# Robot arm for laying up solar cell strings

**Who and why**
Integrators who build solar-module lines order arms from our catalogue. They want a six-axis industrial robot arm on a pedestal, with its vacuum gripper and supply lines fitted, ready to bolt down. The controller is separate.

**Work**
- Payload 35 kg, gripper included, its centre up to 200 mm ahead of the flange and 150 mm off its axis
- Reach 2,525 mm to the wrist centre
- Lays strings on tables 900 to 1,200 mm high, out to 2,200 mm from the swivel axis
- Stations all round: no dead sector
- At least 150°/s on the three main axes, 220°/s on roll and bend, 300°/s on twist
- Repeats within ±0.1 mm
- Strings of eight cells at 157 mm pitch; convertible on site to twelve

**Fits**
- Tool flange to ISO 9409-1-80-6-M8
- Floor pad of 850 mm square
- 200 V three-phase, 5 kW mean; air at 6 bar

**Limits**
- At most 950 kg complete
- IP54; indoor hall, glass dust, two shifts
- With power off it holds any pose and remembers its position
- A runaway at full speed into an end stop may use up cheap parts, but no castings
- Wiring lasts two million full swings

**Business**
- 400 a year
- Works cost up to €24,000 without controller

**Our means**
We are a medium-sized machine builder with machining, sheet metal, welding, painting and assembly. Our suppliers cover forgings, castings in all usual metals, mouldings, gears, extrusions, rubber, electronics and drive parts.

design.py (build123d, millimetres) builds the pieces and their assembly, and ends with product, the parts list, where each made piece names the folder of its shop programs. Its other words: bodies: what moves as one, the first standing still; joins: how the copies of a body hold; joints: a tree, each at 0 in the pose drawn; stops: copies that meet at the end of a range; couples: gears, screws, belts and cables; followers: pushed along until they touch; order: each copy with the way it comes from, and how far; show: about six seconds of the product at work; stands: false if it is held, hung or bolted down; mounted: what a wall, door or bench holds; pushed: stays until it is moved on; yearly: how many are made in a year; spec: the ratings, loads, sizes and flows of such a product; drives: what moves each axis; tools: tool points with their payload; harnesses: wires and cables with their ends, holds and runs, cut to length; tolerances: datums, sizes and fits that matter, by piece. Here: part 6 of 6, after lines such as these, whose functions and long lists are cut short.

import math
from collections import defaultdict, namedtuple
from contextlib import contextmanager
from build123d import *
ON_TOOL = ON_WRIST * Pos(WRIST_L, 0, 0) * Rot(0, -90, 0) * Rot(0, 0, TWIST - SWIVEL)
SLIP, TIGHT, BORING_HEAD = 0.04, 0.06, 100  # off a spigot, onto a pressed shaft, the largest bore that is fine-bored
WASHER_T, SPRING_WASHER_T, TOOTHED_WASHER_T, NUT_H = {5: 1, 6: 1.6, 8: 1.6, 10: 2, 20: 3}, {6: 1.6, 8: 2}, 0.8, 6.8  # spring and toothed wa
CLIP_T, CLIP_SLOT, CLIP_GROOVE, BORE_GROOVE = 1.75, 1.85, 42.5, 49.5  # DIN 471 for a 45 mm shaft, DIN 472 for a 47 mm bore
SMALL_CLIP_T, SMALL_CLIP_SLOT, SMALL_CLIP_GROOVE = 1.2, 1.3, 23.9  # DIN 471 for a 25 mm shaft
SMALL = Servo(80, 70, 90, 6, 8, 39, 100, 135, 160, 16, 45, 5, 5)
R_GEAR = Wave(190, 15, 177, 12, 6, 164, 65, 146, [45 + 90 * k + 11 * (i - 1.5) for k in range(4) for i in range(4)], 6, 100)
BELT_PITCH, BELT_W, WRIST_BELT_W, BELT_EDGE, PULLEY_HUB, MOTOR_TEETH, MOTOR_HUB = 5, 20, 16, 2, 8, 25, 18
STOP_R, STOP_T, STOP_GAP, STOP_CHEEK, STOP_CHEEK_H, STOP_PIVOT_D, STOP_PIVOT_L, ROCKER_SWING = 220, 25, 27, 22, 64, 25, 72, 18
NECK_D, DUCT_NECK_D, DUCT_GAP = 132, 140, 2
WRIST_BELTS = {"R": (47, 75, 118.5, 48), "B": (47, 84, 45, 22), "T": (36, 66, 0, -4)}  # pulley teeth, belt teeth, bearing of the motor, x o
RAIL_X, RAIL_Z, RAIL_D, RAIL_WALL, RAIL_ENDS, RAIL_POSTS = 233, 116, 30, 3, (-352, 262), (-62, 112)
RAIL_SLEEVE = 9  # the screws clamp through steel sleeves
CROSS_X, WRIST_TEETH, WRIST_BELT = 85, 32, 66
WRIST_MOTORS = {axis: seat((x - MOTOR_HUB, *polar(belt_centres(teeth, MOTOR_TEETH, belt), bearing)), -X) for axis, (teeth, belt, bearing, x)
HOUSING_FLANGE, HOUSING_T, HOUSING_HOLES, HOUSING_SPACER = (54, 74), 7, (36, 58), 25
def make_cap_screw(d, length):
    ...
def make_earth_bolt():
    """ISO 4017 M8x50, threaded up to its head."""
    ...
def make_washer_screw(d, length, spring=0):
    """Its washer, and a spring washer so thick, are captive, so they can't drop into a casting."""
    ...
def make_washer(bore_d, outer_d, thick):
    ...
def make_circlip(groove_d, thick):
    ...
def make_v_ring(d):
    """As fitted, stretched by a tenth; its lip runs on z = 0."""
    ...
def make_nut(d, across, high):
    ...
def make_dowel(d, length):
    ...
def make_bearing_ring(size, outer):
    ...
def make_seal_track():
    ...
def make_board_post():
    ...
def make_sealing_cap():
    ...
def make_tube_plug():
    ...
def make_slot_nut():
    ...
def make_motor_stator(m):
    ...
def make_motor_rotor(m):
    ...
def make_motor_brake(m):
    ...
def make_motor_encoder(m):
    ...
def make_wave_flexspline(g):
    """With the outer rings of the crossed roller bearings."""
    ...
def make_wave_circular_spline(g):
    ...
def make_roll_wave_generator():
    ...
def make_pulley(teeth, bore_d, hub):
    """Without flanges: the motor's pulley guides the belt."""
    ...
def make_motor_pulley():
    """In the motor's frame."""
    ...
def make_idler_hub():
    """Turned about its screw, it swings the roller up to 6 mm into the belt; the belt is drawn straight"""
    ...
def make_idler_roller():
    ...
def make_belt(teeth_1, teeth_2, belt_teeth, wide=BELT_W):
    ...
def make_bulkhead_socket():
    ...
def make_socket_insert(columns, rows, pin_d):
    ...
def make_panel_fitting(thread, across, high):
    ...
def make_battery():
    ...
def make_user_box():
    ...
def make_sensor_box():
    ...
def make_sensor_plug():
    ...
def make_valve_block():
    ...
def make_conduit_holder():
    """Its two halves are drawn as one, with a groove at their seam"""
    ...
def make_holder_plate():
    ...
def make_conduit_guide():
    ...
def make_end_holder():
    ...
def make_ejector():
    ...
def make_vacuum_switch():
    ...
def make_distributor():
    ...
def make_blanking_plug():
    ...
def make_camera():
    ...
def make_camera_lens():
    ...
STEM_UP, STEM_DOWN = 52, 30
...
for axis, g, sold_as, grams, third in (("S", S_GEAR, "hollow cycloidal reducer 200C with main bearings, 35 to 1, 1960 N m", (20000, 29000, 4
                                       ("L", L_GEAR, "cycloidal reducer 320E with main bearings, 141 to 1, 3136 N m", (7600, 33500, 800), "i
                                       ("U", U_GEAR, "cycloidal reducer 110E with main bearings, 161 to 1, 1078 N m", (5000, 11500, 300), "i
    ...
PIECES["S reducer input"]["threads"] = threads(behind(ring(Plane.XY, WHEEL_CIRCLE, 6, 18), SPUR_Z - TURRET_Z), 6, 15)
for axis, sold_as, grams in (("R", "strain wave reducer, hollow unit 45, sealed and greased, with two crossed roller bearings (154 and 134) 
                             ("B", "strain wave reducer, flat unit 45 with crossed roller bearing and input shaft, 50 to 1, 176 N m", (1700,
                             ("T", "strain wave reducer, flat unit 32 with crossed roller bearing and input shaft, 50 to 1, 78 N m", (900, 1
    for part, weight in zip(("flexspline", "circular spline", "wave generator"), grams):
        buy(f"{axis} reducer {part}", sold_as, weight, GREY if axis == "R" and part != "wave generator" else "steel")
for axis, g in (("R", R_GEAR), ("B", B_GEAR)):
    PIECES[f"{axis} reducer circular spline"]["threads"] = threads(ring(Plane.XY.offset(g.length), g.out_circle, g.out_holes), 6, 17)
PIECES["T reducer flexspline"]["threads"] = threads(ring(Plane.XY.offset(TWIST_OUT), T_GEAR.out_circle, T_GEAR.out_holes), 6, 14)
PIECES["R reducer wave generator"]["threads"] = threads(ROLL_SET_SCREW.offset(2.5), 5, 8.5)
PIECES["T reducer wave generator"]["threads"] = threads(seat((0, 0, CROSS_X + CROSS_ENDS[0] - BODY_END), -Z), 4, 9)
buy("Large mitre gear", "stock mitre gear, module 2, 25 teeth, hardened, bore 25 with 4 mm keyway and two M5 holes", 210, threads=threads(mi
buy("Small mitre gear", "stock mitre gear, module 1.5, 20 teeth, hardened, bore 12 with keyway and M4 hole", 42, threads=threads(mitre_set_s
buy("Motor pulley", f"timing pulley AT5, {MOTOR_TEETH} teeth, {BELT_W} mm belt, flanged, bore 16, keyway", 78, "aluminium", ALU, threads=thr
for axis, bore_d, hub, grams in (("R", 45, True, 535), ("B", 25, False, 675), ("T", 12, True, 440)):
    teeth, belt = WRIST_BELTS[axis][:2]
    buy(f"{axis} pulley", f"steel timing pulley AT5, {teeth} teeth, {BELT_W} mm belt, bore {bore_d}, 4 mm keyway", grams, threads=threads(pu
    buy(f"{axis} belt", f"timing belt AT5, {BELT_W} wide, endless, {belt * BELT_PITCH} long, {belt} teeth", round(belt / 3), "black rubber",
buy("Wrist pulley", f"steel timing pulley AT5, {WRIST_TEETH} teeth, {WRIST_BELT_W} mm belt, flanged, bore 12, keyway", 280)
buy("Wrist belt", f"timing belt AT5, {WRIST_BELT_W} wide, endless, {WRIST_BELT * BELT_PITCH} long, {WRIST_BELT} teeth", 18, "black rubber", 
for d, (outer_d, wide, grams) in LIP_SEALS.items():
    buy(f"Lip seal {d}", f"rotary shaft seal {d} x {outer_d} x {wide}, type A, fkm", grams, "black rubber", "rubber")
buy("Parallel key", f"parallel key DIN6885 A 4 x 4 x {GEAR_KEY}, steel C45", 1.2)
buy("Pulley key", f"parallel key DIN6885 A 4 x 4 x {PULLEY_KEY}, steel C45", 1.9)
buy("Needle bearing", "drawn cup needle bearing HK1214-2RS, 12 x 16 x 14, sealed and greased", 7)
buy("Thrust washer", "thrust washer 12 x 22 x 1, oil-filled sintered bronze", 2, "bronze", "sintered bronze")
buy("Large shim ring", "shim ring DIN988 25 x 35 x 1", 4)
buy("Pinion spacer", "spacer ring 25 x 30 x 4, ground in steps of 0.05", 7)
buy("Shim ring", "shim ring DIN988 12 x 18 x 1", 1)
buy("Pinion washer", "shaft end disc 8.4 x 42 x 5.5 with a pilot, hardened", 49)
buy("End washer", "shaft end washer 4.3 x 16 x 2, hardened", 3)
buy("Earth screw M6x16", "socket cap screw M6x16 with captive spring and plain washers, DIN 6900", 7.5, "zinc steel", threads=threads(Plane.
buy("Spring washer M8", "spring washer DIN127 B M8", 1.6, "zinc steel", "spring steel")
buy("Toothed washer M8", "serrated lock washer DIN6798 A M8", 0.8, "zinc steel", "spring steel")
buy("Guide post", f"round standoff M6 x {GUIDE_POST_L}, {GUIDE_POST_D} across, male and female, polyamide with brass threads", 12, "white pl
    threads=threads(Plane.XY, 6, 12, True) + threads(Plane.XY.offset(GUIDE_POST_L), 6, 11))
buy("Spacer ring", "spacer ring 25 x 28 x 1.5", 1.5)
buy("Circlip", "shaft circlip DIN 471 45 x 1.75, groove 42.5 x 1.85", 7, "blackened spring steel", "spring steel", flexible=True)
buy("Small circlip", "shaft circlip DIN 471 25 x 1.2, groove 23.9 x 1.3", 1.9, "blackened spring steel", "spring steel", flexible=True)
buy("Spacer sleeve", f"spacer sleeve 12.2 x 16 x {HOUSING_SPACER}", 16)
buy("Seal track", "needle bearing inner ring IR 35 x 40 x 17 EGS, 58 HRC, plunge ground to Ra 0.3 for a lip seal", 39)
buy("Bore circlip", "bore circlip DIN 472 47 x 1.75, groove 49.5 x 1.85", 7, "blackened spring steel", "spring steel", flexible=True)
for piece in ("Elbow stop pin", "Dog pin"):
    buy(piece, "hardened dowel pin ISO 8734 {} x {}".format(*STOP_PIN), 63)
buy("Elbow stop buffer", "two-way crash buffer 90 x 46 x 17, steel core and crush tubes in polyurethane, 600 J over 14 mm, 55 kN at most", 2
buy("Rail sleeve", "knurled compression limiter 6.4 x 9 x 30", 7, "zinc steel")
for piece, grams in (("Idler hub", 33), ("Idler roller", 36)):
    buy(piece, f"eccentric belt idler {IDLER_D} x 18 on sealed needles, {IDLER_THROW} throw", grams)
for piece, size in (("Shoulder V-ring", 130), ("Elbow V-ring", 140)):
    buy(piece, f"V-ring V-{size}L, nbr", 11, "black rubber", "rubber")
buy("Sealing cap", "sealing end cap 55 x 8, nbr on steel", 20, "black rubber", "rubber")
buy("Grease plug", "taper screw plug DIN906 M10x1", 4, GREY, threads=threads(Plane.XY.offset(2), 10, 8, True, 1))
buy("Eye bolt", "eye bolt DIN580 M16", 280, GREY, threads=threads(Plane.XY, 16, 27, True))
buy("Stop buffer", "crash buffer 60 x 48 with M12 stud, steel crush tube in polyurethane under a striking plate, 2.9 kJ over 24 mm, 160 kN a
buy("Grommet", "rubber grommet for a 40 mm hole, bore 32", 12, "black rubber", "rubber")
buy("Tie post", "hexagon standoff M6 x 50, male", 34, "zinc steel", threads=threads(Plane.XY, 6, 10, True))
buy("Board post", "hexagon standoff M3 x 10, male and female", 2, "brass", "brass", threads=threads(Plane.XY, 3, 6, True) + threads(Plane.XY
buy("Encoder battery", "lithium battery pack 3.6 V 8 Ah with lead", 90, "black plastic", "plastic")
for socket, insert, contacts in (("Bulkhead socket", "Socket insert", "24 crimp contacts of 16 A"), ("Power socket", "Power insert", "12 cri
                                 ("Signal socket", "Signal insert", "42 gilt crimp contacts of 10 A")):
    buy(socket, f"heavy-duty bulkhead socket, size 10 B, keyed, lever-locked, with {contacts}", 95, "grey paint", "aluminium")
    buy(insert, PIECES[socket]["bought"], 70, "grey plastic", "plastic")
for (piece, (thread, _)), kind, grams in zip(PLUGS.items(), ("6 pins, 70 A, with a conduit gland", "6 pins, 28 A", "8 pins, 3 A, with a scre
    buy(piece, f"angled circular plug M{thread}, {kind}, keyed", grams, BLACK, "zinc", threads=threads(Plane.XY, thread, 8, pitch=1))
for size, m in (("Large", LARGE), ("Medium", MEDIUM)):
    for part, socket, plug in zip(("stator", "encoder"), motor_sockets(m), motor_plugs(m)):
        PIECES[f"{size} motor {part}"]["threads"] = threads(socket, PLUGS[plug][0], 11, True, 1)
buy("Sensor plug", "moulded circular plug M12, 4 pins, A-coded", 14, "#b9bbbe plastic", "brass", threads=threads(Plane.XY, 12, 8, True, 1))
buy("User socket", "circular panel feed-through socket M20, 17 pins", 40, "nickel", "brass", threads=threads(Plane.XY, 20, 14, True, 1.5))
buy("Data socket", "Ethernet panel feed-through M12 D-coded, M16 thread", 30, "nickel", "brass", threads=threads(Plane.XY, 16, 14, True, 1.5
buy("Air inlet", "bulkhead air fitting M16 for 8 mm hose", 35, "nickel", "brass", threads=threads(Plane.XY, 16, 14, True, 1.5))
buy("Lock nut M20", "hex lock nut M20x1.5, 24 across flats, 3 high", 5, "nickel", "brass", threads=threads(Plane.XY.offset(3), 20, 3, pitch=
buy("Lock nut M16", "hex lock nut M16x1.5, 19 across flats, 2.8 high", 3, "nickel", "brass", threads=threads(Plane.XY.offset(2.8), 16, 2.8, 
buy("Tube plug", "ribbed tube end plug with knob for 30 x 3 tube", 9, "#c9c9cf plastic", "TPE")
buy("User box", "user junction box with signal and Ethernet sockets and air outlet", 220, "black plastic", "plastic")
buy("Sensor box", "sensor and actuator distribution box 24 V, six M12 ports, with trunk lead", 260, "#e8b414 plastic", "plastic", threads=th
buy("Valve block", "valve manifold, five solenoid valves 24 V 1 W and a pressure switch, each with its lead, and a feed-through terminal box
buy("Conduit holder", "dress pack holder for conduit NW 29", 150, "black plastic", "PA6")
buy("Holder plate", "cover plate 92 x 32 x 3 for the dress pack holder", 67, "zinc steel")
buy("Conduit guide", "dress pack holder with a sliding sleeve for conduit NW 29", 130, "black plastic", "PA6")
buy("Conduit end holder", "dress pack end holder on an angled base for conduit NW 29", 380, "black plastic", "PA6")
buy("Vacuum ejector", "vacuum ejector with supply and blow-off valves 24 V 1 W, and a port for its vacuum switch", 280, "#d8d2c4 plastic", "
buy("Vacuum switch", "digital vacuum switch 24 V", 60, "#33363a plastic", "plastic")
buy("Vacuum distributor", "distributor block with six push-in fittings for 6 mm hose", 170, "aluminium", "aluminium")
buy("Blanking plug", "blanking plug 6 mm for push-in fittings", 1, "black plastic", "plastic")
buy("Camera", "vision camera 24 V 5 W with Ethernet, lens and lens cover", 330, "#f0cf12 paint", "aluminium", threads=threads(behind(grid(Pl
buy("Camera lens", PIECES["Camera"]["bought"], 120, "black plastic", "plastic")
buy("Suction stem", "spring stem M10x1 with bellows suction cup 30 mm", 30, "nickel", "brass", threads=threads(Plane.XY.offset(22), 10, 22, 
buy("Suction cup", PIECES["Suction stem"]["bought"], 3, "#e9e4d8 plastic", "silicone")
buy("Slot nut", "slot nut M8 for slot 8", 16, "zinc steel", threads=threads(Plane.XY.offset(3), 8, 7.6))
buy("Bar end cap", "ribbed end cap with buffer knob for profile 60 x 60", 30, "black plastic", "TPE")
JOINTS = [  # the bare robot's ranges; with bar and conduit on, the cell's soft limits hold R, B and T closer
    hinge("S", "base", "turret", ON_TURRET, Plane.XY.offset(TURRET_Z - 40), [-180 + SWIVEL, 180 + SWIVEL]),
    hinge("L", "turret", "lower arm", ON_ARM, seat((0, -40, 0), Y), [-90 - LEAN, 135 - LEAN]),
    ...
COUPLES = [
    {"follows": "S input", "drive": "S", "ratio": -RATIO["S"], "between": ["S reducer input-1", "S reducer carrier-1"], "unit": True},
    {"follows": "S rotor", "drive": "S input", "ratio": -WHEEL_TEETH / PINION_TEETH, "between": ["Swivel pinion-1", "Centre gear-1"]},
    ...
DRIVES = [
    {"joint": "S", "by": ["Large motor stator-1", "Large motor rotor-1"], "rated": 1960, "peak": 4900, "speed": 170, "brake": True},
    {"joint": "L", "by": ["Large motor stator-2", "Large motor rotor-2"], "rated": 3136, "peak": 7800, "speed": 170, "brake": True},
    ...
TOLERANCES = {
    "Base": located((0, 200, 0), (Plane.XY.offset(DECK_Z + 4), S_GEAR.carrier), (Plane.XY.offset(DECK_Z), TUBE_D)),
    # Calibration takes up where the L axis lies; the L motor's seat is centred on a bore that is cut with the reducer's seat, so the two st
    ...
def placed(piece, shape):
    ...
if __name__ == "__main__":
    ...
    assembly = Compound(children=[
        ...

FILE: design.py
        *placed("Spring washer M8", make_washer(8.1, 14.8, SPRING_WASHER_T[8])),  # Spring washer M8
        *placed("Toothed washer M8", make_washer(8.4, 15, TOOTHED_WASHER_T)),  # Toothed washer M8
        *placed("Wrist belt", make_belt(WRIST_TEETH, WRIST_TEETH, WRIST_BELT, WRIST_BELT_W)),  # Wrist belt
        *placed("Idler hub", make_idler_hub()),  # Idler hub
        *placed("Idler roller", make_idler_roller()),  # Idler roller
        *placed("Sealing cap", make_sealing_cap()),  # Sealing cap
        *placed("Bearing 6808 inner ring", make_bearing_ring("6808", False)),  # Bearing 6808 inner ring
        *placed("Bearing 6808 outer ring", make_bearing_ring("6808", True)),  # Bearing 6808 outer ring
        *placed("R reducer flexspline", make_wave_flexspline(R_GEAR)),  # R reducer flexspline
        *placed("R reducer circular spline", make_wave_circular_spline(R_GEAR)),  # R reducer circular spline
        *placed("R reducer wave generator", make_roll_wave_generator()),  # R reducer wave generator
        *placed("Circlip", make_circlip(CLIP_GROOVE, CLIP_T)),  # Circlip
        *placed("Small circlip", make_circlip(SMALL_CLIP_GROOVE, SMALL_CLIP_T)),  # Small circlip
        *placed("Bearing 6201 inner ring", make_bearing_ring("6201", False)),  # Bearing 6201 inner ring
        *placed("Bearing 6201 outer ring", make_bearing_ring("6201", True)),  # Bearing 6201 outer ring
        *placed("Spacer sleeve", make_washer(12.2, 16, HOUSING_SPACER)),  # Spacer sleeve
        *placed("Seal track", make_seal_track()),  # Seal track
        *placed("Bearing 6209 inner ring", make_bearing_ring("6209", False)),  # Bearing 6209 inner ring
        *placed("Bearing 6209 outer ring", make_bearing_ring("6209", True)),  # Bearing 6209 outer ring
        *placed("Bearing 6805 inner ring", make_bearing_ring("6805", False)),  # Bearing 6805 inner ring
        *placed("Bearing 6805 outer ring", make_bearing_ring("6805", True)),  # Bearing 6805 outer ring

        *placed("R pulley", make_pulley(WRIST_BELTS["R"][0], 45, True)),  # R pulley
        *placed("Spacer ring", make_washer(25.1, 28, 1.5)),  # Spacer ring
        *placed("B pulley", make_pulley(WRIST_BELTS["B"][0], 25, False)),  # B pulley
        *placed("T pulley", make_pulley(WRIST_BELTS["T"][0], 12, True)),  # T pulley
        *placed("Small motor stator", make_motor_stator(SMALL)),  # Small motor stator
        *placed("Small motor brake", make_motor_brake(SMALL)),  # Small motor brake
        *placed("Small motor encoder", make_motor_encoder(SMALL)),  # Small motor encoder
        *placed("Small motor rotor", make_motor_rotor(SMALL)),  # Small motor rotor
        *placed("Motor pulley", make_motor_pulley()),  # Motor pulley
        *placed("R belt", make_belt(WRIST_BELTS["R"][0], MOTOR_TEETH, WRIST_BELTS["R"][1])),  # R belt
        *placed("B belt", make_belt(WRIST_BELTS["B"][0], MOTOR_TEETH, WRIST_BELTS["B"][1])),  # B belt
        *placed("T belt", make_belt(WRIST_BELTS["T"][0], MOTOR_TEETH, WRIST_BELTS["T"][1])),  # T belt
        *placed("Shoulder V-ring", make_v_ring(NECK_D)),  # Shoulder V-ring
        *placed("Elbow V-ring", make_v_ring(DUCT_NECK_D)),  # Elbow V-ring
        *placed("Nut M6", make_nut(6, 10, 5.2)),  # Nut M6
        *placed("Board post", make_board_post()),  # Board post
        *placed("Encoder battery", make_battery()),  # Encoder battery
        *placed("Bulkhead socket", make_bulkhead_socket()),  # Bulkhead socket
        *placed("Socket insert", make_socket_insert(4, 6, 2.5)),  # Socket insert
        *placed("Signal socket", make_bulkhead_socket()),  # Signal socket
        *placed("Signal insert", make_socket_insert(6, 7, 1.6)),  # Signal insert
        *placed("Power socket", make_bulkhead_socket()),  # Power socket
        *placed("Power insert", make_socket_insert(3, 4, 4)),  # Power insert
        *placed("Data socket", make_panel_fitting(16, 19, 16)),  # Data socket
        *placed("User socket", make_panel_fitting(20, 26, 22)),  # User socket
        *placed("Lock nut M20", make_nut(20, 24, 3)),  # Lock nut M20
        *placed("Air inlet", make_panel_fitting(16, 22, 18)),  # Air inlet
        *placed("Lock nut M16", make_nut(16, 19, 2.8)),  # Lock nut M16
        *placed("Nut M8", make_nut(8, 13, NUT_H)),  # Nut M8
        *placed("Rail sleeve", make_washer(6.4, RAIL_SLEEVE + SLIP, RAIL_D)),  # Rail sleeve
        *placed("Washer M6", make_washer(6.4, 12, WASHER_T[6])),  # Washer M6
        *placed("Washer screw M5x20, thread lock", make_washer_screw(5, 20)),  # Washer screw M5x20, thread lock
        *placed("Washer screw M6x60, thread lock", make_washer_screw(6, 60)),  # Washer screw M6x60, thread lock
        *placed("Washer screw M10x40, thread lock", make_washer_screw(10, 40)),  # Washer screw M10x40, thread lock
        *placed("Tube plug", make_tube_plug()),  # Tube plug
        *placed("User box", make_user_box()),  # User box
        *placed("Sensor box", make_sensor_box()),  # Sensor box
        *placed("Sensor plug", make_sensor_plug()),  # Sensor plug
        *placed("Valve block", make_valve_block()),  # Valve block
        *placed("Conduit holder", make_conduit_holder()),  # Conduit holder
        *placed("Holder plate", make_holder_plate()),  # Holder plate
        *placed("Conduit guide", make_conduit_guide()),  # Conduit guide
        *placed("Flange pin", make_dowel(8, 16)),  # Flange pin
        *placed("Slot nut", make_slot_nut()),  # Slot nut
        *placed("Bar end cap", make_bar_end_cap()),  # Bar end cap
        *placed("Vacuum distributor", make_distributor()),  # Vacuum distributor
        *placed("Blanking plug", make_blanking_plug()),  # Blanking plug
        *placed("Suction stem", make_suction_stem()),  # Suction stem
        *placed("Suction cup", make_suction_cup()),  # Suction cup
        *placed("Stem nut", make_nut(10, 16, 5)),  # Stem nut
        *placed("Conduit end holder", make_end_holder()),  # Conduit end holder
        *placed("Vacuum ejector", make_ejector()),  # Vacuum ejector
        *placed("Vacuum switch", make_vacuum_switch()),  # Vacuum switch
        *placed("Camera", make_camera()),  # Camera
        *placed("Camera lens", make_camera_lens()),  # Camera lens
        *placed("Cap screw M3x6", make_cap_screw(3, 6)),  # Cap screw M3x6
        *placed("Cap screw M4x8", make_cap_screw(4, 8)),  # Cap screw M4x8
        *placed("Cap screw M4x10, thread lock", make_cap_screw(4, 10)),  # Cap screw M4x10, thread lock
        *placed("Cap screw M4x10", make_cap_screw(4, 10)),  # Cap screw M4x10
        *placed("Cap screw M4x12", make_cap_screw(4, 12)),  # Cap screw M4x12
        *placed("Cap screw M4x20", make_cap_screw(4, 20)),  # Cap screw M4x20
        *placed("Cap screw M5x12", make_cap_screw(5, 12)),  # Cap screw M5x12
        *placed("Cap screw M5x16", make_cap_screw(5, 16)),  # Cap screw M5x16
        *placed("Cap screw M5x30, thread lock", make_cap_screw(5, 30)),  # Cap screw M5x30, thread lock
        *placed("Cap screw M5x35", make_cap_screw(5, 35)),  # Cap screw M5x35
        *placed("Cap screw M5x70", make_cap_screw(5, 70)),  # Cap screw M5x70
        *placed("Cap screw M6x14, thread lock", make_cap_screw(6, 14)),  # Cap screw M6x14, thread lock
        *placed("Cap screw M6x16", make_cap_screw(6, 16)),  # Cap screw M6x16
        *placed("Cap screw M6x20, thread lock", make_cap_screw(6, 20)),  # Cap screw M6x20, thread lock
        *placed("Cap screw M6x22", make_cap_screw(6, 22)),  # Cap screw M6x22
        *placed("Cap screw M6x25", make_cap_screw(6, 25)),  # Cap screw M6x25
        *placed("Cap screw M6x30, thread lock", make_cap_screw(6, 30)),  # Cap screw M6x30, thread lock
        *placed("Cap screw M6x30", make_cap_screw(6, 30)),  # Cap screw M6x30
        *placed("Cap screw M6x35, thread lock", make_cap_screw(6, 35)),  # Cap screw M6x35, thread lock
        *placed("Cap screw M6x35", make_cap_screw(6, 35)),  # Cap screw M6x35
        *placed("Cap screw M6x40", make_cap_screw(6, 40)),  # Cap screw M6x40
        *placed("Cap screw M6x80", make_cap_screw(6, 80)),  # Cap screw M6x80
        *placed("Cap screw M6x100", make_cap_screw(6, 100)),  # Cap screw M6x100
        *placed("Cap screw M8x14, thread lock", make_cap_screw(8, 14)),  # Cap screw M8x14, thread lock
        *placed("Cap screw M8x22", make_cap_screw(8, 22)),  # Cap screw M8x22
        *placed("Cap screw M8x25", make_cap_screw(8, 25)),  # Cap screw M8x25
        *placed("Cap screw M8x40", make_cap_screw(8, 40)),  # Cap screw M8x40
        *placed("Cap screw M8x30", make_cap_screw(8, 30)),  # Cap screw M8x30
        *placed("Cap screw M8x70, thread lock", make_cap_screw(8, 70)),  # Cap screw M8x70, thread lock
        *placed("Earth bolt", make_earth_bolt()),  # Earth bolt
        *placed("Cap screw M12x45, thread lock", make_cap_screw(12, 45)),  # Cap screw M12x45, thread lock
        *placed("Cap screw M12x30", make_cap_screw(12, 30)),  # Cap screw M12x30
        *placed("Cap screw M12x35", make_cap_screw(12, 35)),  # Cap screw M12x35
        *placed("Cap screw M12x40", make_cap_screw(12, 40)),  # Cap screw M12x40
        *placed("Cap screw M12x45", make_cap_screw(12, 45)),  # Cap screw M12x45
        *placed("Cap screw M12x50", make_cap_screw(12, 50)),  # Cap screw M12x50
        *placed("Cap screw M12x80", make_cap_screw(12, 80)),  # Cap screw M12x80
        *placed("Cap screw M16x50", make_cap_screw(16, 50)),  # Cap screw M16x50
        *placed("Cap screw M20x50", make_cap_screw(20, 50)),  # Cap screw M20x50
    ])

product = {
    "name": "Six-axis industrial robot arm, 35 kg, with pedestal and vacuum bar",
    "yearly": 400,
    "pieces": PIECES,
    "bodies": dict(BODIES),
    "joins": JOINS,
    "joints": JOINTS,
    "couples": COUPLES,
    "followers": [{"joint": "S stop", "between": ["Stop rocker-1", "Swivel dog-1"], "pushed": True}],
    "stops": [{"joint": "S stop", "at": at, "between": ["Stop rocker-1", buffer]} for at, buffer in ((-2 * ROCKER_SWING, "Stop buffer-1"), (0, "Stop buffer-2"))],
    "drives": DRIVES,
    "tools": [{"on": "Tool flange-1", "at": point(ON_TOOL, Plane.XY), "payload_kg": 35}],  # the gripper's 15 kg are part of it
    "harnesses": HARNESSES,
    "order": ORDER,
    "tolerances": TOLERANCES,
    "stands": False,
    "mounted": ["Floor plate-1"],  # on eight M24 floor anchors
    "show": [{"move": {"L": 4, "U": 1, "B": -5}, "seconds": 0.7},
             {"move": {"L": -18, "U": -4, "B": 22}, "seconds": 1},
             {"move": {"S": -100, "T": -20, "R": 20}, "seconds": 1.2},
             {"move": {"S": -185, "L": 22, "U": -22, "R": 0, "B": 0, "T": -45}, "seconds": 1.4},
             {"move": {"S": -90, "L": -15, "U": -10, "B": 25, "T": -30}, "seconds": 1.1},
             {"move": {"S": 0, "L": 0, "U": 0, "B": 0, "T": 0}, "seconds": 1.1}],
    # Covers, their screws and motor flanges are bedded on liquid gasket, and the turret's grommet is packed round its cables; neither is drawn
    "spec": {"grams": 830000, "volts": 200, "watts": 5000, "ip": 54,
             "flows": [{"of": "air", "bar": 0.6, "in": point(ON_TOOL, place.offset(-STEM_DOWN - 3)), "out": point(ON_TOOL, place.offset(STEM_UP - 2)), "bore": 2.5} for place in stems[:1]]},  # all eight stems alike, 0.6 bar under the air's pressure
}
